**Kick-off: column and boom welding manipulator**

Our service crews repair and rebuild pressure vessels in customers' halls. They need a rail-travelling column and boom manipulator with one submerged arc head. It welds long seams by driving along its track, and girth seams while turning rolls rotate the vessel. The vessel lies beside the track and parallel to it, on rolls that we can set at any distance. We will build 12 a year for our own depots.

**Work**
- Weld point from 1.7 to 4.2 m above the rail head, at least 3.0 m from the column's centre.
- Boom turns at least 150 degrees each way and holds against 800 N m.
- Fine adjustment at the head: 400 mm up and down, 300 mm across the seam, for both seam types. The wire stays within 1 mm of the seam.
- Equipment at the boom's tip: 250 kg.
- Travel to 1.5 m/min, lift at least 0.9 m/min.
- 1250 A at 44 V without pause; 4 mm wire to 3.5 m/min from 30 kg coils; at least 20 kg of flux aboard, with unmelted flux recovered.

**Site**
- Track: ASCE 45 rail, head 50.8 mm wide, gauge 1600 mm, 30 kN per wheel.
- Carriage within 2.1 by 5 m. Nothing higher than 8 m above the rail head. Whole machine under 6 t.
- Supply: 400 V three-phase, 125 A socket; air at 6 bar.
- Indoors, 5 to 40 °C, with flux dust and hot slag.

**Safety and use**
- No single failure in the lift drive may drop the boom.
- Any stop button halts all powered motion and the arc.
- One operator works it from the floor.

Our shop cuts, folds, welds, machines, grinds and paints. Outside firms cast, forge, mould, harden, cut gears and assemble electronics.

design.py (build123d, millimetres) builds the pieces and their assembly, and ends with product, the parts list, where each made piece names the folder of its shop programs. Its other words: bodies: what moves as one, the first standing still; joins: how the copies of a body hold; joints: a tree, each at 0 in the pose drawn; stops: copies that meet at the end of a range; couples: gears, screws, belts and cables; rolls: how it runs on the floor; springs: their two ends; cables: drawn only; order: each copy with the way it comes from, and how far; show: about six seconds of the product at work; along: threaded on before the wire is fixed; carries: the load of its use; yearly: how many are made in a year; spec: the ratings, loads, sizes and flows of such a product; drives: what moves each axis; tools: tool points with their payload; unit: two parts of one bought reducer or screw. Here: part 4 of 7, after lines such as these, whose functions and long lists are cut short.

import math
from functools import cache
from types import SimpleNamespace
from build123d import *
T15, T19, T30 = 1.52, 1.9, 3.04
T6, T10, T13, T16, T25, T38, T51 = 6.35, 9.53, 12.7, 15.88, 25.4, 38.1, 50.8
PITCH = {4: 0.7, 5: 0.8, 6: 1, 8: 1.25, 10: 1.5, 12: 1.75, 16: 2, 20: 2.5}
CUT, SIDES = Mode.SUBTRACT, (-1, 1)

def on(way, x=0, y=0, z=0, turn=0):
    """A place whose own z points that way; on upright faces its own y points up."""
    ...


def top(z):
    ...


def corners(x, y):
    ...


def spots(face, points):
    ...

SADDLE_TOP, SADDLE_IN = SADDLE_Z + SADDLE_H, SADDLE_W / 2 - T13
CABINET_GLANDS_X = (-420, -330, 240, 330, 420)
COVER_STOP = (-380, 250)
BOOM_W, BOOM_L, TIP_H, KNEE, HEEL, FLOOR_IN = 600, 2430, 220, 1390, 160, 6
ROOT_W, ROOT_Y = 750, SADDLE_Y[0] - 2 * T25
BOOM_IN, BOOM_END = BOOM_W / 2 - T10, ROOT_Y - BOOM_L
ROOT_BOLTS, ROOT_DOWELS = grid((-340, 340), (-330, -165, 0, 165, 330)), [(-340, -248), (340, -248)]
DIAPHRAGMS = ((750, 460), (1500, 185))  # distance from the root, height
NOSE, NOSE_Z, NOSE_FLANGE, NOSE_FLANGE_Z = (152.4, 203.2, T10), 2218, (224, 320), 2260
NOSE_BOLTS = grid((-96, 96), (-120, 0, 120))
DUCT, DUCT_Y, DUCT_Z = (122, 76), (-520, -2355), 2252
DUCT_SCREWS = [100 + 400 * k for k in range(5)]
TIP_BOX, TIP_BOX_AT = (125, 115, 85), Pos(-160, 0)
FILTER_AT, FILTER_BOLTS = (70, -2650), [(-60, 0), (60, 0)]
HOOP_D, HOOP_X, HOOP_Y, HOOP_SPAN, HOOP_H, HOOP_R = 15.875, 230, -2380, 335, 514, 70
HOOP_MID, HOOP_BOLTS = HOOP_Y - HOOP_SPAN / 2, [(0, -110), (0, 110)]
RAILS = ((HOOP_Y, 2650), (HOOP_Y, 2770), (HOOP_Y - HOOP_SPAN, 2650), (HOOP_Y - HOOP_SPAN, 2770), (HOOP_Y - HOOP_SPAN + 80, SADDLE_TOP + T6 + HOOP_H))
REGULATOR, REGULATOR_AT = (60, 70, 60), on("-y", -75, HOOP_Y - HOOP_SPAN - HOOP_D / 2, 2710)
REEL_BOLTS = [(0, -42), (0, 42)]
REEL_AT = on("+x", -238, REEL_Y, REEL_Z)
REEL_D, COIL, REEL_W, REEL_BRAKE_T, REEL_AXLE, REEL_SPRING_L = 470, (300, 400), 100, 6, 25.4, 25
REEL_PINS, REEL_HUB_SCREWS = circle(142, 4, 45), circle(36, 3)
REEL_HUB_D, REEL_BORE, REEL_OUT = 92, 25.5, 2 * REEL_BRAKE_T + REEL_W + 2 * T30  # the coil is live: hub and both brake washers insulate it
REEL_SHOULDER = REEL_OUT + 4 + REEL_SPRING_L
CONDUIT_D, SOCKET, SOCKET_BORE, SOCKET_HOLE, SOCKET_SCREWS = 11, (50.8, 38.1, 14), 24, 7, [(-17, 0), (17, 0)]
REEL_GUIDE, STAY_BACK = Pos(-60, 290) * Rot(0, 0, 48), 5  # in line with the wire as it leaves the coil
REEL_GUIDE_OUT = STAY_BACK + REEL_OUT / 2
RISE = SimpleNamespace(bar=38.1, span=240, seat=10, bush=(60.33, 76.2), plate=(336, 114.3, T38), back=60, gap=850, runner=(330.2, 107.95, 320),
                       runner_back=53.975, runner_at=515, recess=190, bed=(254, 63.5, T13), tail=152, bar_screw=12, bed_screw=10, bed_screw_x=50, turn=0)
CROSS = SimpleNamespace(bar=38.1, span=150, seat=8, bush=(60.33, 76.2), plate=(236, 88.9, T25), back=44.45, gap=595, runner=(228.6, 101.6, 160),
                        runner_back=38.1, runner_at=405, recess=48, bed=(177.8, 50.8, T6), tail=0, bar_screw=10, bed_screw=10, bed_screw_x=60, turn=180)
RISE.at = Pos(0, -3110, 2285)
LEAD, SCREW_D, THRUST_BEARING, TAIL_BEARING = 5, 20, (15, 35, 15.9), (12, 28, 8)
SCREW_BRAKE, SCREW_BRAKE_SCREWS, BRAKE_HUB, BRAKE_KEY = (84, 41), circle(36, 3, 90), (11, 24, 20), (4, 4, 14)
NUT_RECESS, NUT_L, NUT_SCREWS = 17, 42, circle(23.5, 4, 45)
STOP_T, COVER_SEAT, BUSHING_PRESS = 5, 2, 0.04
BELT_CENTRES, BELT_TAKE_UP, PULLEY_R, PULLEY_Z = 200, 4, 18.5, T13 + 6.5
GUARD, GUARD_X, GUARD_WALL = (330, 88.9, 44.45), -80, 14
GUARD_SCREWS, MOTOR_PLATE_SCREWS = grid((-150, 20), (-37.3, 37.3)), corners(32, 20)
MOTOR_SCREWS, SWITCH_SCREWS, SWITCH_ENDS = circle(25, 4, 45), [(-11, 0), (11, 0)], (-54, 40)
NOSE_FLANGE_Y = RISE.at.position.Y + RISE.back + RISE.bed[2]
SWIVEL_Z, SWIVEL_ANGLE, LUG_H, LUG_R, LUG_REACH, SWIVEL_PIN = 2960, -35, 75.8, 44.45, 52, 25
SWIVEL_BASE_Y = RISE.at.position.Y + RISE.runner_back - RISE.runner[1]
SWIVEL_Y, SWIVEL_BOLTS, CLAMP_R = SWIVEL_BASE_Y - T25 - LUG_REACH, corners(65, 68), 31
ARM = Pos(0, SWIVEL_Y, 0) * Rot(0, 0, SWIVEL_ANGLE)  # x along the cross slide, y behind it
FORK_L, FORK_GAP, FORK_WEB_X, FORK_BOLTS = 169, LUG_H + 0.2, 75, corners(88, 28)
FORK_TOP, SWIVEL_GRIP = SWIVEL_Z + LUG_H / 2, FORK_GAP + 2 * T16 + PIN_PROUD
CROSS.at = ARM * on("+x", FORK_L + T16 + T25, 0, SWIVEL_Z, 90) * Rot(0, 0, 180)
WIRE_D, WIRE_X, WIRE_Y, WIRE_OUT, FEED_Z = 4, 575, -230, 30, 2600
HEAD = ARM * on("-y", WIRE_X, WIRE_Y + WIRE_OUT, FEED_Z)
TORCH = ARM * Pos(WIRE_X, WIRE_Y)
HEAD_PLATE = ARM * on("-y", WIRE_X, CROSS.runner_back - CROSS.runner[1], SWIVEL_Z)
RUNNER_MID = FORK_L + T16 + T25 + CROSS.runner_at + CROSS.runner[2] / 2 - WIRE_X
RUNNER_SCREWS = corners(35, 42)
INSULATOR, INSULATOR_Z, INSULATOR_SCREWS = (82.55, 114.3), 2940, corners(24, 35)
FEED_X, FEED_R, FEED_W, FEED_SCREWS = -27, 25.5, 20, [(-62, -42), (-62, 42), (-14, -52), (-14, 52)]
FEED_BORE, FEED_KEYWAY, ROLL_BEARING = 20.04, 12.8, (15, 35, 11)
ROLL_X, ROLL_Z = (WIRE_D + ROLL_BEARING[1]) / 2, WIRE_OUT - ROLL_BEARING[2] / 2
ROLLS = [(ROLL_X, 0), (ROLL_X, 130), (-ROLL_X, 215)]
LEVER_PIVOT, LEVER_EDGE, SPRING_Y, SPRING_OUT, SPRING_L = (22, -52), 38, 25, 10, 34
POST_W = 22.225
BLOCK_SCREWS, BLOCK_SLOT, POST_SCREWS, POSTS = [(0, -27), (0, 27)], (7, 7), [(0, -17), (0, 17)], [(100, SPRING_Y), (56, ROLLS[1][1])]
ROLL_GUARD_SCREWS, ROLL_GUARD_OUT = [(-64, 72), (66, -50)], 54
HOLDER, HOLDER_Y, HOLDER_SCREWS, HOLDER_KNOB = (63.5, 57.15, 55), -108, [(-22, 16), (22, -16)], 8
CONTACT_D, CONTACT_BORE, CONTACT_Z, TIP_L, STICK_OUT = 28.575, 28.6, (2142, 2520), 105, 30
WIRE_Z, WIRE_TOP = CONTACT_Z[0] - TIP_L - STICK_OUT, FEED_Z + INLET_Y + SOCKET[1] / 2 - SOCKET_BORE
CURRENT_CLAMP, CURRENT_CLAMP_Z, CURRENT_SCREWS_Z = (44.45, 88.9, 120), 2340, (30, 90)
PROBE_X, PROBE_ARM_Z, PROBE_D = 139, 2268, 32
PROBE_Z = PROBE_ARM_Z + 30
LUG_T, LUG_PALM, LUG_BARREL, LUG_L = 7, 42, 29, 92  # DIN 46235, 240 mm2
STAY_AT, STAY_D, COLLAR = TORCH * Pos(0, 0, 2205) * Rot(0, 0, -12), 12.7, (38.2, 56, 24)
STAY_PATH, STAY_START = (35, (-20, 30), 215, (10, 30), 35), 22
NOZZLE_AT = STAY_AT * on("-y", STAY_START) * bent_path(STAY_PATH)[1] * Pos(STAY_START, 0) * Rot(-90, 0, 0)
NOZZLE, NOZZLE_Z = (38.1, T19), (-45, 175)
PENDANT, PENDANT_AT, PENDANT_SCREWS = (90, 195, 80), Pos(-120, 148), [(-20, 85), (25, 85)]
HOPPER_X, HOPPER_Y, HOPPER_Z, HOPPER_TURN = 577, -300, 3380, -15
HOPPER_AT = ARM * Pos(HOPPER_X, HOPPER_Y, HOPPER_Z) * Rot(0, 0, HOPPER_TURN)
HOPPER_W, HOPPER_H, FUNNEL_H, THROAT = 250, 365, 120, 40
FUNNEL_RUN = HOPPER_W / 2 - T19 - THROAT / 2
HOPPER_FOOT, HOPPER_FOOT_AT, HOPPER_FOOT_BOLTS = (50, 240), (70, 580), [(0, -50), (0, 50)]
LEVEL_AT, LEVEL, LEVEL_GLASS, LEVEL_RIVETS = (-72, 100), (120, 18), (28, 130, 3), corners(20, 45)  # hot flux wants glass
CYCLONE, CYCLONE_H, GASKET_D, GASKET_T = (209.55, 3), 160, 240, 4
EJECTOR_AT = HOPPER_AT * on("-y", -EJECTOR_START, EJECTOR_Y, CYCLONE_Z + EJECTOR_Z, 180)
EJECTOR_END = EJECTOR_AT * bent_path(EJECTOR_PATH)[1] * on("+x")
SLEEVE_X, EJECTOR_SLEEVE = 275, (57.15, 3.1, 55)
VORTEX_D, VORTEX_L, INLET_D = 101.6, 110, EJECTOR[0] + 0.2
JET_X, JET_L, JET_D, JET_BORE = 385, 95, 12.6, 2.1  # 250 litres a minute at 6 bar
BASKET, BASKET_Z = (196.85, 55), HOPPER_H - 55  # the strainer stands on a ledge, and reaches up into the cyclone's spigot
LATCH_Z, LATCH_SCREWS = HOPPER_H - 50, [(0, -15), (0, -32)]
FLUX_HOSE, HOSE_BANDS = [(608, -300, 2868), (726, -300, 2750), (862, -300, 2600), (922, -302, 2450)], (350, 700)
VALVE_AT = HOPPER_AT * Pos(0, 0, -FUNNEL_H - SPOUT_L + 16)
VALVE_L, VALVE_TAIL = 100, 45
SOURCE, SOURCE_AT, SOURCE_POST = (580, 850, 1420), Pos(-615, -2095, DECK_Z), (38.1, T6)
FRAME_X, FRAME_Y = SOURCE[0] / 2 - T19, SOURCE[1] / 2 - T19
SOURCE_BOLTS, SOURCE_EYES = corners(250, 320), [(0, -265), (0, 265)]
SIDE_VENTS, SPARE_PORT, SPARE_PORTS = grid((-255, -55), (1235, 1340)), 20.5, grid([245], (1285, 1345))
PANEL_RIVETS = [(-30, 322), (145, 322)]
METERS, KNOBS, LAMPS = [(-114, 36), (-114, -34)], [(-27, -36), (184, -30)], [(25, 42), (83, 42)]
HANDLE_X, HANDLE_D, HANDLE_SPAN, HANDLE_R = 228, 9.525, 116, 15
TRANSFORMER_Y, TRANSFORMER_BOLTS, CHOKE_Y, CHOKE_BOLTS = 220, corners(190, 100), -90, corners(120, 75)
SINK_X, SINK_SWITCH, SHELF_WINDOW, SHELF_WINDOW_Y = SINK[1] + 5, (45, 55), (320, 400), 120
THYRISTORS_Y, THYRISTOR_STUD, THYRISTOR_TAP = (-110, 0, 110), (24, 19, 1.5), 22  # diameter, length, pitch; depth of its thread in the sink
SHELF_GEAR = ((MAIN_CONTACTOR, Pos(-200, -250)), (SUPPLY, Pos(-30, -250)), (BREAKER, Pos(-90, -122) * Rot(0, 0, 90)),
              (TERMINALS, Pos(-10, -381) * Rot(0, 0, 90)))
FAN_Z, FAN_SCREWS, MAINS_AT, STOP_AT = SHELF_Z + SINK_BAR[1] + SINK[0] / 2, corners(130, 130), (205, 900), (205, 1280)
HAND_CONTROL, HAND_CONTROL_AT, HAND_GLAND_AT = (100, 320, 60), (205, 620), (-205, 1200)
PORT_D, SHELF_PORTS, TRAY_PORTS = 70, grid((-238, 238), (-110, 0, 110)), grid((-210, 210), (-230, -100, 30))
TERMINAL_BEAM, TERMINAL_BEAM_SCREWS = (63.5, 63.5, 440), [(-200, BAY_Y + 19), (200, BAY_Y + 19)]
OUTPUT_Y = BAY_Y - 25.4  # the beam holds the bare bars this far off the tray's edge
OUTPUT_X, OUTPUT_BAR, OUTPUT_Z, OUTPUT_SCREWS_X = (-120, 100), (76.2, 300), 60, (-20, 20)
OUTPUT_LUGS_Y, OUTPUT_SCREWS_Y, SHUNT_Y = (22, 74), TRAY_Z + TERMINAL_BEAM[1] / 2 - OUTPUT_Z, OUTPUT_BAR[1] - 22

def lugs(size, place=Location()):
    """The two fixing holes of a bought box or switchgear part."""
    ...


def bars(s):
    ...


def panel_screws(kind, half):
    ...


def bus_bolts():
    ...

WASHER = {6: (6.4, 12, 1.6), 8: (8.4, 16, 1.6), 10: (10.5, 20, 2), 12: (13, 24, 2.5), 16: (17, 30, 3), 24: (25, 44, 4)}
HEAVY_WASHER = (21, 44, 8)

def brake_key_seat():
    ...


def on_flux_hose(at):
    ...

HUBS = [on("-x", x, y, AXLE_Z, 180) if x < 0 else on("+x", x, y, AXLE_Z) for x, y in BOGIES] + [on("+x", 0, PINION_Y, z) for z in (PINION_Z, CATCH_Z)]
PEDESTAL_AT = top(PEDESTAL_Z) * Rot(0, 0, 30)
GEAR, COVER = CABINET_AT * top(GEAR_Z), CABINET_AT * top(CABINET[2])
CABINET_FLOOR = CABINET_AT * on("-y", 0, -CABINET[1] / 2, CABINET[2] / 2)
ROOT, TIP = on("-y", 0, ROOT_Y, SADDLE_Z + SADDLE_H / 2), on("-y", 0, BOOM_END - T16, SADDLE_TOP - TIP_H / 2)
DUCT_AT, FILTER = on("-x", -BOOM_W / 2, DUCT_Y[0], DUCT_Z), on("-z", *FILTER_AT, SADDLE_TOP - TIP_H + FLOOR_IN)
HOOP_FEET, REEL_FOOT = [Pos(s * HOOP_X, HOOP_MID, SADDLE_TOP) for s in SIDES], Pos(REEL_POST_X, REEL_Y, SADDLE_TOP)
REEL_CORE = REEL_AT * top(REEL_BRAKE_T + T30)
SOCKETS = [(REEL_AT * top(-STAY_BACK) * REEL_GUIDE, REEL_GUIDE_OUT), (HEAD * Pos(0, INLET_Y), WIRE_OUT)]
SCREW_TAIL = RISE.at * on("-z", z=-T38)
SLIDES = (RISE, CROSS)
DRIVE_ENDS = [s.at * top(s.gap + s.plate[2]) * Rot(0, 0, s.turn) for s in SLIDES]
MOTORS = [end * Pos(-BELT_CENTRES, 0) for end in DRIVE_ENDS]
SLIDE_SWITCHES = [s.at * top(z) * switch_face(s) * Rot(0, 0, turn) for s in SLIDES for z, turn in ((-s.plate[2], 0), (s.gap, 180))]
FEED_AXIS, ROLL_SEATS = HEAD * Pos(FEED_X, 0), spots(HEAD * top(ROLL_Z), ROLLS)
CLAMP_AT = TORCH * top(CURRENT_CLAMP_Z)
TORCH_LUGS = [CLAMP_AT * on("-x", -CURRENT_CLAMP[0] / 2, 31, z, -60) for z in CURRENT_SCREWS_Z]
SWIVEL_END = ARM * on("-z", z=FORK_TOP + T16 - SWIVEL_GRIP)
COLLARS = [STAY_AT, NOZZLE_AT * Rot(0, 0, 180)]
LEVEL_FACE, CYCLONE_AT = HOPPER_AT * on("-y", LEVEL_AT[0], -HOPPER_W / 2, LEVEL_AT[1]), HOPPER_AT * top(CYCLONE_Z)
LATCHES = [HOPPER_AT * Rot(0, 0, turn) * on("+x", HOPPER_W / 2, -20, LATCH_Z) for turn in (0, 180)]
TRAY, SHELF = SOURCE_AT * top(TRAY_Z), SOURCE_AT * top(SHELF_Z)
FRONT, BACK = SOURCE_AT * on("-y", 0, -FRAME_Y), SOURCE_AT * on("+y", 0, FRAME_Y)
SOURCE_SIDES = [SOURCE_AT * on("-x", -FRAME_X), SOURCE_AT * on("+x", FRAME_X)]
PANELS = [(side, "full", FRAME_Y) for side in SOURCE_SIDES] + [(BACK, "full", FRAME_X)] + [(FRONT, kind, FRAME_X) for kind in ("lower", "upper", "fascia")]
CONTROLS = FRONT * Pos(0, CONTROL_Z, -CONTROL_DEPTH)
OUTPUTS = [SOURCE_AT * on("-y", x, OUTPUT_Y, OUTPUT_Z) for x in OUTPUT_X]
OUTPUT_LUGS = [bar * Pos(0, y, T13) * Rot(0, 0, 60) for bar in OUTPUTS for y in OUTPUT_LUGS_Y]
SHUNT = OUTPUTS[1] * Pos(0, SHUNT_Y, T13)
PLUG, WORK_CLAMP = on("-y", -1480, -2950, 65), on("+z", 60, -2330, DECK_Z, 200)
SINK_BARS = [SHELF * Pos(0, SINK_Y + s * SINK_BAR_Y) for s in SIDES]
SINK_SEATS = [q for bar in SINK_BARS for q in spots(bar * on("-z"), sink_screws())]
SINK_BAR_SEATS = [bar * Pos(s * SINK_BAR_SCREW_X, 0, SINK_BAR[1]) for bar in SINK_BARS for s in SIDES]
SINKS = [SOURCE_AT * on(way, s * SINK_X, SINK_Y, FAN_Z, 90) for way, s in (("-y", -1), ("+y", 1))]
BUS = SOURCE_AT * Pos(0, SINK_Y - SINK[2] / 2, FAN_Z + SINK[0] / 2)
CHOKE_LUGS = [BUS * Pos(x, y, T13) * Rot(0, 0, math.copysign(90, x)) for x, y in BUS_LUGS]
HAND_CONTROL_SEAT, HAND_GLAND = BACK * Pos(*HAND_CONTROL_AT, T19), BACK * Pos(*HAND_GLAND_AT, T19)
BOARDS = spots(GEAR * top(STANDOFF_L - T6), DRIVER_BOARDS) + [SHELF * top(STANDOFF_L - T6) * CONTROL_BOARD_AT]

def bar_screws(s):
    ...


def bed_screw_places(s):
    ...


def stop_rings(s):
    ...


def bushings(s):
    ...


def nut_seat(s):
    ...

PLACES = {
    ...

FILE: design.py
    "Cabinet gland": spots(CABINET_FLOOR * top(T19), [(x, 0) for x in CABINET_GLANDS_X]),
    "Gland nut": spots(CABINET_FLOOR * on("-z"), [(x, 0) for x in CABINET_GLANDS_X]),
    "Stop button": [COVER * Pos(*COVER_STOP, T19), BACK * Pos(*STOP_AT, T19)],
    "Button nut": [COVER * on("-z", *COVER_STOP), BACK * on("-z", *STOP_AT)],
    # Boom
    "Boom root": [ROOT * top(-T25)],
    "Root dowel": spots(ROOT * top(-T25 - 22), ROOT_DOWELS),
    "Root bolt": spots(ROOT, ROOT_BOLTS),
    "Duct side web": [on("-x", -BOOM_IN, ROOT_Y, SADDLE_TOP)],
    "Boom web": [on("-x", BOOM_W / 2, ROOT_Y, SADDLE_TOP)],
    "Boom floor": [on("-x", 0, ROOT_Y, SADDLE_TOP)],
    "Boom top": [Pos(0, ROOT_Y, SADDLE_TOP - T10)],
    "Deep diaphragm": [on("-y", 0, ROOT_Y - DIAPHRAGMS[0][0], SADDLE_TOP - T10)],
    "Tip diaphragm": [on("-y", 0, ROOT_Y - DIAPHRAGMS[1][0], SADDLE_TOP - T10)],
    "Boom end": [TIP * top(-T16)],
    "Boom nose": [on("-y", 0, BOOM_END - T16, NOSE_Z)],
    "Nose flange": [on("+y", 0, NOSE_FLANGE_Y, NOSE_FLANGE_Z)],
    "Nose bolt": spots(on("+y", 0, NOSE_FLANGE_Y + T16 + 2, NOSE_FLANGE_Z), NOSE_BOLTS),
    "Nose washer": spots(on("+y", 0, NOSE_FLANGE_Y + T16, NOSE_FLANGE_Z), NOSE_BOLTS),
    "Duct": [DUCT_AT],
    "Duct screw": spots(DUCT_AT * top(T19), [(x, 0) for x in DUCT_SCREWS]),
    "Duct lid": [DUCT_AT],
    "Lid screw": [DUCT_AT * on(way, x + 40, s * (DUCT[0] / 2 + T19 + 0.05), DUCT[1] - 12) for way, s in (("-y", -1), ("+y", 1)) for x in DUCT_SCREWS[::2]],
    "Tip box": [TIP * TIP_BOX_AT],
    "Tip box screw": spots(TIP * top(4), lugs(TIP_BOX, TIP_BOX_AT)),
    "Air filter": [FILTER],
    "Filter bolt": spots(FILTER * top(5), FILTER_BOLTS),
    "Hoop": [on("+x", s * HOOP_X, HOOP_Y, SADDLE_TOP + T6, 90) for s in SIDES],
    "Hoop foot": HOOP_FEET,
    "Hoop rail": [on("+x", HOOP_D / 2 - HOOP_X, y, z) for y, z in RAILS],
    "Hoop bolt": [q for foot in HOOP_FEET for q in spots(foot * top(T6), HOOP_BOLTS)],
    "Regulator plate": [REGULATOR_AT],
    "Air regulator": [REGULATOR_AT * top(T6)],
    "Regulator screw": spots(REGULATOR_AT * top(T6 + 4), lugs(REGULATOR)),
    # Wire reel
    "Reel foot": [REEL_FOOT],
    "Reel bolt": spots(REEL_FOOT * top(T13), REEL_BOLTS),
    "Reel post": [REEL_FOOT * top(T13)],
    "Reel head": [REEL_AT],
    "Reel axle": [REEL_AT],
    "Brake washer": [REEL_AT, REEL_AT * top(REEL_OUT - REEL_BRAKE_T)],
    "Reel washer": [REEL_AT * top(REEL_OUT)],
    "Reel spring": [REEL_AT * top(REEL_OUT + 4)],
    "Reel flange": [REEL_CORE * top(-T30)],
    "Reel cover": [REEL_CORE * top(REEL_W)],
    "Reel hub": [REEL_CORE],
    "Reel pin": spots(REEL_CORE, REEL_PINS),
    "Reel screw": [q * on("-z", z=-T30) for q in spots(REEL_CORE, REEL_PINS + REEL_HUB_SCREWS)],
    "Wing screw": spots(REEL_CORE * top(REEL_W + T30), REEL_PINS),
    "Wire coil": [REEL_CORE * top(0.2)],
    "Conduit stay": [REEL_AT * top(-STAY_BACK - T10)],
    "Reel socket": [SOCKETS[0][0]],
    "Reel socket screw": spots(SOCKETS[0][0] * top(REEL_GUIDE_OUT + SOCKET[2]), SOCKET_SCREWS),
    "Conduit screw": [foot * Pos(0, (SOCKET[1] - SOCKET_BORE) / 2, out + CONDUIT_D / 2 + 10) for foot, out in SOCKETS],
    # Vertical slide and cross slide
    "Vertical bed": [RISE.at * Pos(0, RISE.back)],
    "Vertical foot plate": [RISE.at * top(-T38)],
    "Vertical drive plate": [RISE.at * top(RISE.gap)],
    "Vertical bar": spots(RISE.at * top(-RISE.seat), bars(RISE)),
    "Vertical bar screw": bar_screws(RISE),
    "Vertical bed screw": bed_screw_places(RISE),
    "Vertical stop": stop_rings(RISE),
    "Vertical runner": [RISE.at * top(RISE.runner_at)],
    "Vertical bushing": bushings(RISE),
    "Vertical screw": [RISE.at],
    "Vertical nut": [nut_seat(RISE)],
    "Vertical cover": [RISE.at * top(-COVER_SEAT)],
    "Brake key": [RISE.at * brake_key_seat()],
    "Brake hub": [SCREW_TAIL],
    "Screw brake": [SCREW_TAIL],
    "Brake screw": spots(SCREW_TAIL * top(SCREW_BRAKE[1] - 5), SCREW_BRAKE_SCREWS),
    "Cross bed": [CROSS.at * Pos(0, CROSS.back)],
    "Cross foot plate": [CROSS.at * top(-T25)],
    "Cross drive plate": [CROSS.at * top(CROSS.gap)],
    "Cross bar": spots(CROSS.at * top(-CROSS.seat), bars(CROSS)),
    "Cross bar screw": bar_screws(CROSS),
    "Cross bed screw": bed_screw_places(CROSS),
    "Cross stop": stop_rings(CROSS),
    "Cross runner": [CROSS.at * top(CROSS.runner_at)],
    "Cross bushing": bushings(CROSS),
    "Cross screw": [CROSS.at * Rot(0, 0, CROSS.turn)],
    "Cross nut": [nut_seat(CROSS)],
    "Cross cover": [CROSS.at * top(-COVER_SEAT)],
    "Nut screw": [q for s in SLIDES for q in spots(nut_seat(s) * top(10), NUT_SCREWS)],
    "Thrust outer ring": [end * top(-THRUST_BEARING[2]) for end in DRIVE_ENDS],
    "Thrust inner ring": [end * top(-THRUST_BEARING[2]) for end in DRIVE_ENDS],
    "Tail outer ring": [s.at * top(-TAIL_BEARING[2]) for s in SLIDES],
    "Tail inner ring": [s.at * top(-TAIL_BEARING[2]) for s in SLIDES],
    "Lock nut": [end * on("-z", z=1) for end in DRIVE_ENDS],
    "Motor plate": DRIVE_ENDS,
    "Motor plate screw": [q for end in DRIVE_ENDS for q in spots(end * top(T13), MOTOR_PLATE_SCREWS)],
    "Slide motor": MOTORS,
    "Slide motor shaft": MOTORS,
    "Motor screw": [q for motor in MOTORS for q in spots(motor * top(T13), MOTOR_SCREWS)],
    "Pulley": [axis * top(PULLEY_Z) for axis in DRIVE_ENDS + MOTORS],
    "Pulley screw": [axis * on("+x", 13.5, 0, PULLEY_Z + 24) for axis in DRIVE_ENDS + MOTORS],
    "Belt": [end * top(PULLEY_Z + 2.25) for end in DRIVE_ENDS],
    "Belt guard": [DRIVE_ENDS[0] * top(T13)],
    "Cross guard": [DRIVE_ENDS[1] * top(T13)],
    "Guard cap": [DRIVE_ENDS[0] * top(T13 + GUARD[2])],
    "Guard screw": [q for end in DRIVE_ENDS for q in spots(end * top(T13 + GUARD[2]), GUARD_SCREWS)],
    "Slide switch": SLIDE_SWITCHES,
    "Slide switch screw": [q for switch in SLIDE_SWITCHES for q in spots(switch * top(16), SWITCH_SCREWS)],
    # Swivel
    "Swivel base": [on("-y", 0, SWIVEL_BASE_Y, SWIVEL_Z)],
    "Swivel bolt": spots(on("-y", 0, SWIVEL_BASE_Y - T25, SWIVEL_Z), SWIVEL_BOLTS),
    "Swivel lug": [Pos(0, SWIVEL_Y, FORK_TOP - LUG_H)],
    "Clamp washer": [Pos(0, SWIVEL_Y + CLAMP_R, FORK_TOP + T16)],
    "Clamp lever": [Pos(0, SWIVEL_Y + CLAMP_R, FORK_TOP + T16 + 4)],
    "Upper fork plate": [ARM * top(FORK_TOP)],
    "Lower fork plate": [ARM * top(FORK_TOP - FORK_GAP - T16)],
    "Fork web": [ARM * on("-y", 0, T13 / 2, FORK_TOP)],
    "Fork post": [ARM * Pos(52, -33, FORK_TOP - FORK_GAP)],
    "Fork flange": [CROSS.at * top(-T25 - T16)],
    "Fork bolt": spots(CROSS.at * on("-z", z=-T25 - T16), FORK_BOLTS),
    "Swivel pin": [ARM * top(FORK_TOP + T16)],
    "Swivel washer": [SWIVEL_END, REEL_AT * top(REEL_SHOULDER)],
    "Swivel nut": [SWIVEL_END * top(HEAVY_WASHER[2]), REEL_AT * top(REEL_SHOULDER + HEAVY_WASHER[2])],
    # Welding head
    "Head plate": [HEAD_PLATE],
    "Runner screw": spots(HEAD_PLATE * Pos(RUNNER_MID, 0, T13), RUNNER_SCREWS),
    "Insulator": [HEAD_PLATE * Pos(0, INSULATOR_Z - SWIVEL_Z, T13)],
    "Insulator back screw": spots(HEAD_PLATE * on("-z", 0, INSULATOR_Z - SWIVEL_Z), INSULATOR_SCREWS),
    "Insulator front screw": spots(HEAD * Pos(0, INSULATOR_Z - FEED_Z), INSULATOR_SCREWS),
    "Feed plate": [HEAD * top(-T16)],
    "Feed motor": [FEED_AXIS * top(-T16)],
    "Feed motor screw": spots(HEAD, FEED_SCREWS),
    "Feed shaft": [FEED_AXIS * top(-T16)],
    "Feed key": [FEED_AXIS * on("+x", 6.5, 0, WIRE_OUT)],
    "Feed roll": [FEED_AXIS * top(WIRE_OUT - FEED_W / 2)],
    "Feed washer": [FEED_AXIS * top(WIRE_OUT + FEED_W / 2)],
    "Feed lock washer": [FEED_AXIS * top(WIRE_OUT + FEED_W / 2 + 1.5)],
    "Feed screw": [FEED_AXIS * top(WIRE_OUT + FEED_W / 2 + 3.3)],
    "Pressure lever": [HEAD],
    "Spring peg": [HEAD * on("+x", LEVER_EDGE, SPRING_Y, SPRING_OUT)],
    "Pivot bush": [HEAD * on("-z", *LEVER_PIVOT, T16 + 0.15)],
    "Pivot screw": [HEAD * Pos(*LEVER_PIVOT, T16 + 4.15)],
    "Pressure stud": ROLL_SEATS[:1],
    "Roll stud": ROLL_SEATS[1:],
    "Roll inner ring": ROLL_SEATS,
    "Roll outer ring": ROLL_SEATS,
    "Roll washer": [seat * top(ROLL_BEARING[2]) for seat in ROLL_SEATS],
    "Roll screw": [seat * top(ROLL_BEARING[2] + 2) for seat in ROLL_SEATS],
    "Roll block": spots(HEAD, ROLLS[1:]),
    "Block screw": [q for roll in spots(HEAD, ROLLS[1:]) for q in spots(roll * top(T13), BLOCK_SCREWS)],
    "Screw post": spots(HEAD, POSTS),
    "Post screw": [q for post in spots(HEAD, POSTS) for q in spots(post * top(25.4), POST_SCREWS)],
    "Pressure spring": [HEAD * on("+x", LEVER_EDGE, SPRING_Y, SPRING_OUT)],
    "Spring seat": [HEAD * on("-x", LEVER_EDGE + SPRING_L, SPRING_Y, SPRING_OUT)],
    "Pressure knob": [HEAD * on("+x", LEVER_EDGE + SPRING_L + 4 + 55, SPRING_Y, SPRING_OUT)],
    "Straightener screw": [HEAD * on("+x", ROLL_X + 19 + 40, ROLLS[1][1], SPRING_OUT)],
    "Straightener nut": [HEAD * on("+x", POSTS[1][0] + POST_W / 2, POSTS[1][1], SPRING_OUT)],
    "Guard spacer": spots(HEAD, ROLL_GUARD_SCREWS),
    "Roll guard": [HEAD * top(ROLL_GUARD_OUT)],

    "Roll guard screw": spots(HEAD * top(ROLL_GUARD_OUT + T19), ROLL_GUARD_SCREWS),
    "Inlet guide": [SOCKETS[1][0]],
    "Inlet guide screw": spots(SOCKETS[1][0] * top(WIRE_OUT + SOCKET[2]), SOCKET_SCREWS),
    "Torch holder": [TORCH * top(FEED_Z + HOLDER_Y)],
    "Holder screw": spots(HEAD * Pos(0, HOLDER_Y, HOLDER[1]), HOLDER_SCREWS),
    "Torch knob": [TORCH * on("+x", CONTACT_D / 2 + 100, 0, FEED_Z + HOLDER_Y + HOLDER_KNOB)],
    "Contact tube": [TORCH * top(CONTACT_Z[0])],
    "Contact tip": [TORCH * top(CONTACT_Z[0])],
    "Current clamp": [CLAMP_AT],
    "Clamp screw": spots(CLAMP_AT * on("+x", CURRENT_CLAMP[0] / 2), [(-29, z) for z in CURRENT_SCREWS_Z]),
    "Torch lug": TORCH_LUGS,
    "Torch lug bolt": [lug * top(LUG_T) for lug in TORCH_LUGS],
    "Probe arm": [TORCH * top(PROBE_ARM_Z)],
    "Probe arm screw": [TORCH * on(way, x, 0, PROBE_ARM_Z + 12.7) for way, x in (("-x", -CONTACT_D / 2 - 16), ("+x", PROBE_X + PROBE_D / 2 + 16))],
    "Seam probe": [TORCH * Pos(PROBE_X, 0, PROBE_Z)],
    "Insulating sleeve": [STAY_AT * on("-z", z=COLLAR[2] / 2)],
    "Stay collar": COLLARS,
    "Collar screw": [collar * on("-x", -NOZZLE[0] / 2 - 10) for collar in COLLARS],
    "Nozzle stay": [STAY_AT * on("-y", STAY_START)],
    "Nozzle tube": [NOZZLE_AT * top(NOZZLE_Z[0])],
    "Flux nozzle": [NOZZLE_AT * top(NOZZLE_Z[0])],
    "Pendant bracket": [HEAD_PLATE * top(T13)],
    "Pendant bracket screw": spots(HEAD_PLATE * top(T13 + T6), PENDANT_SCREWS),
    "Head switch box": [HEAD_PLATE * top(T13 + T6) * PENDANT_AT],
    "Head switch screw": spots(HEAD_PLATE * top(T13 + T6 + 4), lugs(PENDANT, PENDANT_AT)),
    "Welding wire": [TORCH * top(WIRE_Z)],
    # Hopper and flux recovery
    "Hopper front": [HOPPER_AT],
    "Hopper back": [HOPPER_AT * Rot(0, 0, 180)],
    "Funnel side": [HOPPER_AT * Rot(0, 0, 90 * k) * on("-y", 0, T19 - HOPPER_W / 2) * Rot(math.degrees(math.atan2(FUNNEL_RUN, FUNNEL_H)), 0, 0) for k in range(4)],
    "Spout": [HOPPER_AT * top(-FUNNEL_H - 1.25)],
    "Hopper lid": [HOPPER_AT * top(HOPPER_H)],
    "Hopper foot": [HEAD_PLATE * Pos(*HOPPER_FOOT_AT, T13)],
    "Hopper lug": [ARM * Pos(HOPPER_X, HOPPER_Y, SWIVEL_Z + HOPPER_FOOT_AT[1] + s * 95) for s in SIDES],
    "Hopper bolt": spots(HEAD_PLATE * on("-z", *HOPPER_FOOT_AT), HOPPER_FOOT_BOLTS),
    "Level glass": [LEVEL_FACE],
    "Level spacer": [LEVEL_FACE],
    "Level frame": [LEVEL_FACE * top(T30)],
    "Level rivet": spots(LEVEL_FACE * top(T30 + T19), LEVEL_RIVETS),
    "Cyclone gasket": [HOPPER_AT * top(HOPPER_H + T30)],
    "Hopper ledge": [HOPPER_AT * top(BASKET_Z - T19)],
    "Strainer": [HOPPER_AT * top(BASKET_Z)],
    "Strainer rim": [HOPPER_AT * top(BASKET_Z + T19)],
    "Strainer grip": [HOPPER_AT * on("+x", z=BASKET_Z + BASKET[1] - 8)],
    "Cyclone flange": [CYCLONE_AT * top(-T30)],
    "Cyclone": [CYCLONE_AT],
    "Cyclone roof": [CYCLONE_AT * top(CYCLONE_H - T30)],
    "Vortex tube": [CYCLONE_AT * top(CYCLONE_H - VORTEX_L)],
    "Ejector": [EJECTOR_AT],
    "Ejector sleeve": [EJECTOR_AT * on("+x", SLEEVE_X)],
    "Air jet": [EJECTOR_AT * on("+x", JET_X)],
    "Air valve": [EJECTOR_AT * on("+x", JET_X + JET_L, turn=180)],
    "Latch": LATCHES,
    "Latch screw": [q for latch in LATCHES for q in spots(latch * top(2), LATCH_SCREWS)],
    "Filter bag": [CYCLONE_AT * top(CYCLONE_H)],
    "Bag strap": [CYCLONE_AT * top(CYCLONE_H - 16)],
    "Suction hose": [ARM],
    "Suction clip": [EJECTOR_END * top(-24)],
    "Flux valve": [VALVE_AT],
    "Valve plug": [VALVE_AT],
    "Flux hose": [ARM],
    "Flux clip": [VALVE_AT * top(-VALVE_L - 30)] + [ARM * on_flux_hose(at).location * top(-6) for at in HOSE_BANDS],
    # Power source
    "Source base": [SOURCE_AT],
    "Source washer": spots(SOURCE_AT * top(T6), SOURCE_BOLTS),
    "Source bolt": spots(SOURCE_AT * top(T6 + WASHER[10][2]), SOURCE_BOLTS),
    "Source post": [SOURCE_AT * Pos(x * FRAME_X, y * FRAME_Y) * Rot(0, 0, 90 * k) for k, (x, y) in enumerate(((-1, -1), (1, -1), (1, 1), (-1, 1)))],
    "Source tray": [TRAY * top(-T13)],
    "Source shelf": [SHELF * top(-T6)],
    "Port bushing": spots(TRAY * top(-T13), TRAY_PORTS) + spots(SHELF * top(-T6), SHELF_PORTS),
    "Source roof": [SOURCE_AT * top(SOURCE[2] - T10)],
    "Eye bolt": spots(SOURCE_AT * top(SOURCE[2]), SOURCE_EYES),
    "Eye nut": spots(SOURCE_AT * on("-z", z=SOURCE[2] - T10), SOURCE_EYES),
    "Transformer": [TRAY * Pos(0, TRANSFORMER_Y)],
    "Choke": [TRAY * Pos(0, CHOKE_Y)],
    "Core bolt": [q for y, bolts in ((TRANSFORMER_Y, TRANSFORMER_BOLTS), (CHOKE_Y, CHOKE_BOLTS)) for q in spots(TRAY * on("-z", 0, y, -T13), bolts)],
    "Terminal beam": [TRAY * Pos(0, OUTPUT_Y)],
    "Beam screw": [TRAY * on("-z", x, y, -T13) for x, y in TERMINAL_BEAM_SCREWS],
    "Output bar": OUTPUTS,
    "Output screw": [bar * Pos(x, OUTPUT_SCREWS_Y, T13) for bar in OUTPUTS for x in OUTPUT_SCREWS_X],
    "Output lug": OUTPUT_LUGS + CHOKE_LUGS,
    "Output lug bolt": [lug * top(LUG_T) for lug in OUTPUT_LUGS + CHOKE_LUGS],
    "Shunt": [SHUNT],
    "Shunt bolt": [SHUNT * top(16)],
    "Sink bar": SINK_BARS,
    "Sink washer": SINK_SEATS + SINK_BAR_SEATS,
    "Sink bar screw": [seat * top(WASHER[6][2]) for seat in SINK_BAR_SEATS],
    "Heat sink": SINKS,
    "Sink screw": [seat * top(WASHER[6][2]) for seat in SINK_SEATS],
    "Thyristor": [sink * on("+y", z=z) for sink in SINKS for z in THYRISTORS_Y],
    "Thermal switch": [sink * on("+y") * Pos(*SINK_SWITCH) for sink in SINKS],
    "Bus bar": [BUS],
    "Bus washer": spots(BUS * top(T13), bus_bolts()),
    "Bus bolt": spots(BUS * top(T13 + WASHER[12][2]), bus_bolts()),
    "Main contactor": [SHELF * SHELF_GEAR[0][1]],
    "Control transformer": [SHELF * SHELF_GEAR[1][1]],
    "Circuit breaker": [SHELF * SHELF_GEAR[2][1]],
    "Shelf screw": [q for size, place in SHELF_GEAR for q in spots(SHELF * top(4), lugs(size, place))],
    "Control board": BOARDS[3:],
    "Side panel": SOURCE_SIDES,
    "Blanking plug": [q for side in SOURCE_SIDES for q in spots(side * top(T19), SPARE_PORTS)],
    "Lower panel": [FRONT],
    "Panel rivet": spots(FRONT * top(T19), PANEL_RIVETS),
    "Upper panel": [FRONT],
    "Fascia": [FRONT],
    "Back panel": [BACK],
    "Panel screw": [q for face, kind, half in PANELS for q in spots(face * top(T19), panel_screws(kind, half))],
    "Control panel": [CONTROLS],
    "Handle": [CONTROLS * on("-x", s * HANDLE_X, HANDLE_SPAN / 2, 0, 90) * Rot(180, 0, 0) for s in SIDES],
    "Handle screw": spots(CONTROLS * on("-z", z=-T19), corners(HANDLE_X, HANDLE_SPAN / 2)),
    "Meter": spots(CONTROLS, METERS),
    "Meter nut": [q * on("-z", z=-T19) for q in spots(CONTROLS, METERS)],
    "Mains switch": spots(CONTROLS, KNOBS[:1]),
    "Voltage knob": spots(CONTROLS, KNOBS[1:]),
    "Lamp": spots(CONTROLS, LAMPS),
    "Control nut": [q * on("-z", z=-T19) for q in spots(CONTROLS, KNOBS + LAMPS)],
    "Fan": [BACK * on("-z", 0, FAN_Z)],
    "Fan screw": spots(BACK * Pos(0, FAN_Z, T19), FAN_SCREWS),
    "Mains gland": [BACK * Pos(*MAINS_AT, T19)],
    "Mains plug": [PLUG],
    "Work clamp": [WORK_CLAMP],
    "Mains gland nut": [BACK * on("-z", *MAINS_AT)],
    "Hand control": [HAND_CONTROL_SEAT],
    "Hand gland": [HAND_GLAND],
    "Hand gland nut": [BACK * on("-z", *HAND_GLAND_AT)],
}


def copies(name, piece):
    return [place * piece for place in PLACES[name]]


# Words of the product

S235, S355, C45, CRMO, O1 = "mild steel S235", "structural steel S355", "steel C45", "alloy steel 42CrMo4", "tool steel O1"
DC01, SPRING, SHAFT = "steel DC01", "spring steel", "hardened shaft steel"
ALU, ALU5, BRONZE, BRASS, COPPER = "aluminium 6061-T6", "aluminium 5052-H32", "phosphor bronze", "brass C360", "copper"
PHENOLIC, NBR = "phenolic laminate", "rubber NBR"
SPONGE = "foam"  # closed-cell silicone sponge
GREEN, OLIVE, TREAD, DARK, RUST = "#6c8757 paint", "#77795a paint", "#8a7c66 paint", "#4a453e paint", "#6b4f45 paint"
GREY, YELLOW, BEIGE, SILVER, WHITE, BLUE = "#9a8d84 paint", "#f6bc12 paint", "#b9b09e paint", "#a9adb0 paint", "#e6e6e2 paint", "#1f5673 paint"
BLACK, ZINC = "blackened steel", "zinc steel"
TRAVEL_DRIVE = "double worm gearbox 560:1 with brake motor 400 V 0.55 kW and tachometer"
LIFT_DRIVE = "self-locking worm gearbox 480:1 with brake motor 400 V 1.5 kW"
SLIDE_DRIVE = "DC motor 42 V 60 W with planetary gearbox 20:1, brake and tachometer"
FEED_DRIVE = "DC motor 42 V 160 W with worm gearbox 156:1 and tachometer"
RISE_SCREW, CROSS_SCREW = "ball screw 20 x 5, 990 long, with flanged nut", "ball screw 20 x 5, 675 long, with flanged nut"
SLEW_RING, ROLLER_BEARING = "sealed crossed roller slewing bearing 300 x 496 x 62", "sealed spherical roller bearing 22210"
OVERSPEED_BRAKE = "centrifugal safety brake for a shaft of 50, 2800 N m, trips at 20 rpm, with switch 24 V"  # the boom hangs on it with 900 N m, and it locks at 0.13 m/s
SPRING_BRAKE = "spring-applied brake 42 V 20 W, 4 N m"  # the head turns the screw with 1.4 N m
BALL_BUSHING, GUIDE_ROLLER = "linear ball bushing 38.1 x 60.3 x 76.2, sealed", "wire guide roller, grooved ball bearing 15 x 38 x 11"
FLUX_VALVE, CABLE_LUG = "plug valve G1 with hose tail", "cable lug DIN 46235 240 mm2 M12"
LIMIT_SWITCH, STOP_BUTTON = "inductive limit switch 24 V, range 30 mm", "emergency stop button 22 mm, 24 V 6 A"


def point(place, x=0, y=0, z=0):
    return [round(v, 3) for v in (place * Pos(x, y, z)).position]


def way(place, x=0, y=0, z=1):
    return [round(v, 6) for v in (place * Pos(x, y, z)).position - place.position]


def thread(male, d, face, depth, pitch=0):
    return {"male": male, "d": d, "pitch": pitch or PITCH[d], "from": point(face), "to": point(face, z=-depth)}


def stud(d, length, pitch=0):
    return [thread(True, d, top(0), length, pitch)]


def tapped(m, face, depth, points=((0, 0),)):
    return [thread(False, m, place, depth) for place in spots(face, points)]


def made(folder, material, finish, threads=None):
    return {"folder": folder, "material": material, "finish": finish, **({"threads": threads} if threads else {})}


def bought(name, finish, grams, threads=None, **more):
    return {"bought": name, "finish": finish, "grams": grams, **({"threads": threads} if threads else {}), **more}


def panel_nut(d, pitch=1.5):
    return bought(f"panel nut M{d} x {pitch}", "black plastic", 8, [thread(False, d, top(5), 5, pitch)])


def each(name, *numbers):
    """The names of a piece's copies: those with these numbers, or all."""
    return [f"{name}-{k}" for k in numbers or range(1, len(PLACES[name]) + 1)]


def every(*names):
    return [copy for name in names for copy in each(name)]


def joined(kind, firsts, seconds):
    """Every one of the first copies to every one of the second."""
    return [[a, b, kind] for a in firsts for b in seconds]


def paired(kind, firsts, seconds):
    """The first copies, shared out evenly among the second."""
    return [[a, seconds[k * len(seconds) // len(firsts)], kind] for k, a in enumerate(firsts)]


def welded(host, *names):
    return joined("weld", every(*names), each(host))


def hinge(name, fixed, place, **more):
    return {"name": name, "type": "hinge", "on": fixed, "moves": name, "at": point(place), "axis": way(place), **more}


def slide(name, fixed, place, stroke, **more):
    return {**hinge(name, fixed, place, **more), "type": "slide", "range": stroke}


def stroke(s):
    return [STOP_T - s.runner_at, s.gap - STOP_T - s.runner_at - s.runner[2]]


def stop(joint, at, first, second):
    return {"joint": joint, "at": at, "between": [first, second]}


def spring(name, fixed, moving, place, start, end):
    return {"copy": f"{name}-1", "from": [fixed, point(place, z=start)], "to": [moving, point(place, z=end)]}


def put(names, travel, *numbers, side=None):
    """Steps that bring copies in from their own +z side (from -z, if the travel is negative), or from the side given."""
    names, steps = names.split(" + "), {}
    for k in numbers or range(1, len(PLACES[names[0]]) + 1):
        out = tuple(side or way(PLACES[names[0]][k - 1], z=math.copysign(1, travel)))
        steps.setdefault(out, []).extend(f"{name}-{k}" for name in names)
    return [{"put": group, "from": list(out), "travel": abs(travel)} for out, group in steps.items()]


def screws(*names):
    return [step for name in names for step in put(name, 80)]


def one_by_one(name, travel):
    return [step for k in range(len(PLACES[name])) for step in put(name, travel, k + 1)]


def aside(name, steps, side, travel):
    return [{"group": name, "steps": steps}, {"put": [f"@{name}"], "from": list(side), "travel": travel}]


ABOVE, BELOW, LEFT, RIGHT, AHEAD, BEHIND = (0, 0, 1), (0, 0, -1), (-1, 0, 0), (1, 0, 0), (0, -1, 0), (0, 1, 0)
OUTWARD, FORWARD = way(CROSS.at), way(HEAD)


def housed_bearing(k, side, travel):
    """The bearing is pressed into its housing by the outer ring, with the flange on the anvil. Both then go onto the shaft, by a sleeve on the inner ring."""
    return aside(f"housed bearing {k}", [*put("Bearing housing", 10, k), *put("Main inner ring + Main outer ring", -40, k)], side, travel)


def shaft_steps(k, shaft, wheel):
    """A wheel or the pinion on its shaft, between two bearings; k counts the hubs from 1."""
    out = way(HUBS[k - 1])
    return [{"put": [shaft]}, *housed_bearing(2 * k - 1, out, 200), *put("Hub key", 30, k),
            {"put": [wheel], "from": out, "travel": 160}, *housed_bearing(2 * k, out, 60), *put("End washer", 40, k),
            *put("End lock washer", 20, k), *put("End bolt", 60, k)]


def slide_steps(k, name, s, guard):
    """One of the two slides; k is 1 or 2."""
    along, back, four, long = way(s.at), way(s.at, 0, 1, 0), range(4 * k - 3, 4 * k + 1), s.gap + 150
    return [*put(f"{name} runner", 10), *put(f"{name} bushing", -100, 1, 2), *put(f"{name} bushing", 100, 3, 4), *put(f"{name} screw + {name} nut", long),
            *put("Nut screw", 40, *four), *put(f"{name} bar", long), *put(f"{name} stop", -40, 1, 2), *put(f"{name} stop", 40, 3, 4), *put(f"{name} cover", -long),
            *put("Tail inner ring + Tail outer ring", -80, k), *put(f"{name} foot plate", -90), *put(f"{name} drive plate", 120), *screws(f"{name} bar screw"),
            *put("Thrust inner ring + Thrust outer ring", 90, k), *put("Lock nut", -70, k), *put(f"{name} bed", 100, side=back), *screws(f"{name} bed screw"),
            *put("Motor plate", 80, k), *put("Motor plate screw", 40, *four), *put("Slide motor + Slide motor shaft", -80, k), *put("Motor screw", 40, *four),
            *put("Pulley", 50, k, k + 2), *put("Pulley screw", 20, k, k + 2), {"put": [f"Belt-{k}"], "in_place": "wound"}, *put(guard, 60),
            *put("Guard screw", 70, *four), *put("Slide switch", 30, 2 * k - 1, 2 * k), *put("Slide switch screw", 70, *four)]


CARRIAGE_STEPS = [
    {"put": ["Girder-1"]}, *put("Cross beam", 50), *put("Column beam", 50), *put("Trimmer", 200, side=ABOVE), *put("Girder", 50, 2, side=RIGHT),
    *put("Girder cap", 30), *put("Earth block", 30), *put("Slew pad", 30), *put("Front deck", 50), *put("Middle deck", 60), *put("Rear deck", 50),
    *put("Deck loop", 30, side=ABOVE), *put("Wheel cheek", 30, side=BELOW), *put("Bogie plate", 40), *put("Torque plate", -30), *put("Lock block", 30),
    *aside("front wheelset", [
        *put("Travel gearmotor + Travel output", 10),
        *aside("left drive axle", [*shaft_steps(1, "Drive axle-1", "Guide wheel-1"), *put("Drive key", 30, 1)], LEFT, 200),
        *aside("right drive axle", [*shaft_steps(2, "Drive axle-2", "Floating wheel-1"), *put("Drive key", 30, 2)], RIGHT, 200)], BELOW, 260),
    *screws("Travel bolt"), *aside("left idler", shaft_steps(3, "Idle axle-1", "Guide wheel-2"), BELOW, 260),
    *aside("right idler", shaft_steps(4, "Idle axle-2", "Floating wheel-2"), BELOW, 260), *put("Housing shim", 200, *range(1, 9), side=BELOW), *put("Housing bolt", 50, *range(1, 33)),
    *put("Rail hook", 30, 1, 3, 5, 7), *put("Rail hook", -30, 2, 4, 6, 8), *put("Hook washer", 20), *screws("Hook bolt"), *put("Track buffer", 40), *put("Travel switch", 30), *put("Travel switch screw", 110),
    *put("Skirt", 30, 1), *put("Skirt", 30, 2), *screws("Skirt screw"), *put("Air coupling", 30), *put("Earth stud", 20, 3), *put("Deck bushing", -30),
]
COLUMN_STEPS = [
    *put("Lock pad", 40), *put("Slew inner ring + Slew outer ring", 160, side=ABOVE), *screws("Inner ring bolt"),
    *aside("pedestal", [*put("Foot flange", 10), *put("Pedestal tube", 30), *put("Pedestal rib", 30, side=ABOVE), *put("Stop lug", 30), *put("Ladder lug", 30),
                        *put("Pedestal flange", 30), *put("Edge strip", 50, side=way(PEDESTAL_AT, 1, 0, 0))], ABOVE, 100),
    *one_by_one("Outer ring bolt", 75), *put("Lock screw", 120),
    *aside("column", [*put("Column flange", 10), *put("Column", 30), *put("Rack foot", 30)], ABOVE, 50),
    *screws("Column bolt"), *[{"put": [rack], "path": [[0, 0, 30], [0, 80, 0]]} for rack in each("Rack")], *screws("Rack screw"), *put("Lift buffer", 30),
    *aside("saddle", [*put("Saddle end", 10, 1), *put("Lift cheek", 30, side=ABOVE), *put("Saddle end", 30, 2), *put("Saddle drive side", -30), *put("Saddle side", 30),
                      *put("Saddle front", 30), *put("Switch bracket", 30, side=LEFT), *put("Guide bush", 100), *put("Grease nipple", 20), *put("Wiper", 20), *put("Wiper ring", 20),
                      *screws("Bush screw"), *put("Key gib", 20, 1, 3), *put("Key gib", -20, 2, 4), *put("Flat washer", 20, *range(1, 9)), *screws("Gib screw"),
                      *put("Lift switch", 20), *screws("Lift switch screw")], ABOVE, 4200),
    *put("Rack stop", 30), *screws("Rack stop screw"),
    *aside("lift pinion", [*shaft_steps(5, "Pinion shaft-1", "Pinion-1"), *put("Drive key", 30, 3)], BEHIND, 300),
    *aside("brake pinion", [*shaft_steps(6, "Pinion shaft-2", "Pinion-2"), *put("Drive key", 30, 4)], BEHIND, 300),
    *put("Housing shim", 300, *range(9, 13), side=BEHIND), *put("Housing bolt", 50, *range(33, 49)),
    *put("Lift gearmotor + Lift output", 150), *put("Safety brake + Safety brake hub", 150), *put("Lift bolt", 60),
    *aside("saddle back", [*put("Saddle back", 10), *put("Cabinet post", 30, side=BEHIND)], BEHIND, 200),
    *screws("Back bolt"), *put("Cable post", 30), *screws("Cable post screw"), *put("Isolator", 30), *put("Warning horn", 30), *put("Junction box", 30), *put("Bracket screw", 30),
    *aside("cap", [*put("Column cap", 10), *put("Lifting eye", 30, side=ABOVE), *put("Limit rod", 30, side=ABOVE), *put("Limit ring", -30)], ABOVE, 700), *screws("Cap screw"),
    *aside("ladder", [*put("Ladder stay", 10, 1), *put("Ladder rail", 30), *put("Rung", 50, side=RIGHT), *put("Ladder stay", 30, 2),
                      *put("Cable hanger", 30, side=BEHIND)], RIGHT, 150),
    *screws("Stay bolt"),
]
CABINET_STEPS = [
    *aside("cabinet", [*put("Cabinet shell", 10), *put("Cover nut", 20), *put("Cabinet roof", 30), *put("Cabinet floor", 30), *put("Cabinet gland", 30), *put("Gland nut", 30),
                       *put("Plate stud", 300)], BEHIND, 50),
    *put("Flat washer", 20, 9, 10, 11, 12), *screws("Cabinet bolt"),
    *aside("switchgear", [*put("Mounting plate", 10), *put("Board standoff", -30, *range(1, 13)), *put("Driver board", 20), *put("Board screw", 20, *range(1, 13)),
                          *put("Travel inverter", 20), *put("Drive supply", 20), *put("Safety relay", 20), *put("Terminal row", 20, 1), *put("Drive contactor", 20),
                          *put("Controller", 20), *put("Control supply", 20), *put("Gear screw", 30), *put("Earth stud", 20, 1)], BEHIND, 300),
    *put("Flat washer", 20, 13, 14, 15, 16), *put("Plate nut", 20),
    *aside("cover", [*put("Cabinet cover", 10), *put("Stop button", 70, 1), *put("Button nut", 70, 1)], BEHIND, 80), *screws("Cover screw"),
]
BOOM_STEPS = [
    *put("Root dowel", 50),
    *aside("boom", [*put("Boom root", 10), *put("Boom top", 30, side=AHEAD), *put("Duct side web", 30), *put("Deep diaphragm", 30, side=BELOW),
                    *put("Tip diaphragm", 30, side=BELOW), *put("Boom floor", 30, side=BELOW), *put("Boom web", -30), *put("Boom end", 30), *put("Boom nose", 30),
                    *put("Nose flange", -30)], AHEAD, 60),
    *screws("Root bolt"), *put("Duct", 30), *put("Duct screw", 100), *put("Duct lid", 50), *put("Lid screw", 20), *put("Tip box", 30), *put("Tip box screw", 30),
    *put("Air filter", 30), *put("Filter bolt", 30),
    *aside("hoop frame", [*put("Hoop foot", 10, 1), *put("Hoop", 30, 1, side=ABOVE), *put("Hoop rail", 30), *put("Hoop", 30, 2), *put("Hoop foot", -30, 2),
                          *put("Regulator plate", 30), *put("Air regulator", 30), *put("Regulator screw", 30)], ABOVE, 50),
    *screws("Hoop bolt"),
    *aside("reel stand", [*put("Reel foot", 10), *put("Reel post", 30), *put("Reel head", 30, side=ABOVE), *put("Reel axle", 100), *put("Conduit stay", 30, side=ABOVE),
                          *put("Reel socket", 30), *put("Reel socket screw", 100), *put("Conduit screw", 20, 1)], ABOVE, 50),
    *screws("Reel bolt"), *put("Brake washer", 200, 1),
    *aside("reel", [*put("Reel flange", 10), *put("Reel hub", 30), *put("Reel pin", 30), *put("Reel screw", 30)], RIGHT, 200),
    *put("Brake washer", 90, 2), *put("Reel washer", 80), *put("Reel spring", 80), *put("Swivel washer", 50, 2), *put("Swivel nut", 50, 2),
    *put("Wire coil", 200), *put("Reel cover", 90), *put("Wing screw", 30),
]
SLIDE_STEPS = [
    *aside("vertical slide", [*slide_steps(1, "Vertical", RISE, "Belt guard"), *put("Guard cap", 20), *put("Brake key", 20), *put("Screw brake + Brake hub", 40), *put("Brake screw", 60)], AHEAD, 50),
    *put("Nose washer", 20), *put("Nose bolt", 50),
    *aside("swivel lug", [*put("Swivel base", 10), *put("Swivel lug", 30, side=AHEAD)], AHEAD, 50), *screws("Swivel bolt"),
    *aside("fork", [*put("Lower fork plate", 10), *put("Fork web", 30, side=ABOVE), *put("Fork post", 30), *put("Upper fork plate", 30), *put("Fork flange", 30)], OUTWARD, 150),
    *put("Swivel pin", 160), *put("Swivel washer", 50, 1), *put("Swivel nut", 50, 1), *put("Clamp washer", 20), *put("Clamp lever", 60),
    *aside("cross slide", slide_steps(2, "Cross", CROSS, "Cross guard"), OUTWARD, 50), *put("Fork bolt", 50),
]
HEAD_STEPS = [
    *aside("head plate", [
        *put("Head plate", 10), *put("Insulator", 30), *screws("Insulator back screw"), *put("Pendant bracket", 30), *put("Pendant bracket screw", 30),
        *put("Head switch box", 30), *put("Head switch screw", 30)], FORWARD, 50),
    *put("Runner screw", 50),
    *aside("feed unit", [
        *put("Feed plate", 10), *put("Feed motor + Feed shaft", -80), *screws("Feed motor screw"), *put("Feed key", 20), *put("Feed roll", 40), *put("Feed washer", 20),
        *put("Feed lock washer", 20), *put("Feed screw", 30), *put("Pressure lever", 60), *put("Spring peg", 20), *put("Pivot bush", -40), *screws("Pivot screw"),
        *put("Roll block", 30), *screws("Block screw"),
        *put("Pressure stud", 40), *put("Roll stud", 40), *put("Roll inner ring + Roll outer ring", 40), *put("Roll washer", 20), *screws("Roll screw"),
        *put("Pressure spring", 30), *put("Spring seat", -40), *put("Screw post", 40), *screws("Post screw", "Pressure knob"),
        *aside("setting screw", [*put("Straightener screw", 10), *put("Straightener nut", -50)], way(PLACES["Straightener screw"][0]), 80),
        *put("Torch holder", 30, side=FORWARD), *put("Holder screw", 90), *put("Guard spacer", 30), *put("Roll guard", 30), *put("Roll guard screw", 90),
        *put("Inlet guide", 30), *screws("Inlet guide screw"), *put("Conduit screw", 20, 2)], FORWARD, 50),
    *screws("Insulator front screw"),
    *aside("torch", [
        *put("Contact tube", 10), *put("Current clamp", 200), *screws("Clamp screw"), *put("Torch lug", 20), *put("Torch lug bolt", 40), *put("Probe arm", -180),
        *put("Seam probe", 240), *put("Probe arm screw", 50), *put("Insulating sleeve", 120),
        *aside("nozzle holder", [*put("Stay collar", 10, 1), *put("Nozzle stay", 30, side=way(STAY_AT, 1, 0, 0)), *put("Stay collar", 30, 2, side=way(NOZZLE_AT, 1, 0, 0)),
                                 *put("Nozzle tube", 100), *put("Flux nozzle", -40)], BELOW, 120),
        *put("Collar screw", 30), *put("Contact tip", -40)], BELOW, 100),
    *put("Torch knob", 60), *put("Welding wire", 1000),
    *aside("hopper", [
        *put("Hopper front", 10), *put("Hopper back", 30, side=way(HOPPER_AT, 0, 1, 0)), *put("Hopper ledge", 80), *put("Hopper lid", 30),
        *one_by_one("Funnel side", 30), *put("Spout", -30), *put("Hopper lug", 30, side=way(HEAD, z=-1)), *put("Hopper foot", -30),
        *put("Level spacer", 20), *put("Level glass", 20), *put("Level frame", 20), *put("Level rivet", 20), *put("Flux valve + Valve plug", -40), *put("Cyclone gasket", 20),
        *aside("basket", [*put("Strainer", 10), *put("Strainer rim", 20), *put("Strainer grip", 30, side=ABOVE)], ABOVE, 100),
        *aside("recovery unit", [
            *put("Cyclone", 10), *put("Cyclone flange", -40), *aside("ejector", [*put("Ejector", 10), *put("Ejector sleeve", -350)], way(EJECTOR_AT, 1, 0, 0), 120),
            *put("Air jet", 120), *put("Air valve", 30),
            *put("Vortex tube", 130), *put("Cyclone roof", 30), *put("Bag strap", 40)], ABOVE, 50),
        *put("Latch", 30), *put("Latch screw", 20), *put("Filter bag", 40)], FORWARD, 100),
    *put("Hopper bolt", 40), *put("Suction clip", 60), *put("Flux clip", -40, 1),
    *[{"put": [f"{name}-1"], "in_place": "threaded"} for name in ("Suction hose", "Flux hose")],  # bent into place and pushed onto their fittings
    {"put": each("Flux clip", 2, 3), "along": "Flux hose-1"},
]
SOURCE_STEPS = [
    *aside("source frame", [
        *put("Source base", 10), *put("Source post", 30), *put("Source tray", 1400), *put("Source shelf", 700), *put("Source roof", 30),
        *put("Port bushing", -30), *put("Eye bolt", 50), *put("Eye nut", 50),
        *put("Choke", 520, side=AHEAD), *put("Transformer", 400, side=BEHIND), *put("Core bolt", 40),
        *aside("output terminals", [*put("Terminal beam", 10), *put("Output bar", 30), *screws("Output screw"), *put("Shunt", 30), *put("Shunt bolt", 40),
                                    *put("Output lug", 20, 1, 2, 3, 4), *put("Output lug bolt", 30, 1, 2, 3, 4)], AHEAD, 180), *put("Beam screw", 40),
        {"group": "rectifier", "steps": [*put("Sink bar", 10, 1), *put("Heat sink", 30, side=ABOVE), *put("Sink bar", -30, 2), *put("Sink washer", 10, *range(1, len(SINK_SEATS) + 1)),
                                         *screws("Sink screw"), *put("Bus bar", 30), *put("Bus washer", 20), *screws("Bus bolt"), *put("Output lug", 20, 5, 6),
                                         *put("Output lug bolt", 30, 5, 6)]},
        {"put": ["@rectifier"], "path": [[0, 0, 20], [0, 550, 0]]},
        *put("Sink washer", 10, *range(len(SINK_SEATS) + 1, len(PLACES["Sink washer"]) + 1)), *put("Sink bar screw", 40), *put("Thyristor", 30), *put("Thermal switch", 20),
        *put("Board standoff", -30, *range(13, 17)), *put("Control board", 20), *put("Board screw", 60, *range(13, 17)),
        *put("Main contactor", 30), *put("Control transformer", 30), *put("Circuit breaker", 30), *put("Terminal row", 30, 2), *put("Shelf screw", 160), *put("Earth stud", 20, 2)], ABOVE, 50),
    *put("Source washer", 20), *put("Source bolt", 40),
    *aside("fascia", [*put("Fascia", 10), *put("Control panel", -40), *put("Handle", 60, side=AHEAD), *put("Handle screw", 20), *put("Meter", 60), *put("Meter nut", 50),
                      *put("Mains switch", 90), *put("Voltage knob", 70), *put("Lamp", 70), *put("Control nut", 70)], AHEAD, 120),
    *aside("back panel", [*put("Back panel", 10), *put("Fan", 30), *put("Fan screw", 20), *put("Mains gland", 30), *put("Mains gland nut", 30),
                          *put("Stop button", 70, 2), *put("Button nut", 70, 2), *put("Hand gland", 30), *put("Hand gland nut", 30)], BEHIND, 120),
    *put("Side panel", 30), *put("Blanking plug", 20), *aside("lower panel", [*put("Lower panel", 10), *put("Panel rivet", 20)], AHEAD, 30),
    *put("Upper panel", 30), *put("Panel screw", 20), *put("Hand control", 30), *put("Work clamp", 50),
    *put("Mains plug", 100, side=ABOVE),
]


# Cables: a route is a list of (body, point)

def route(body, place, *points):
    return [(body, (place * Pos(*q)).position) for q in points]


def headings(stops):
    legs = [(b - a).normalized() for (_, a), (_, b) in zip(stops, stops[1:])]
    return [(a + b).normalized() for a, b in zip(legs[:1] + legs, legs + legs[-1:])]
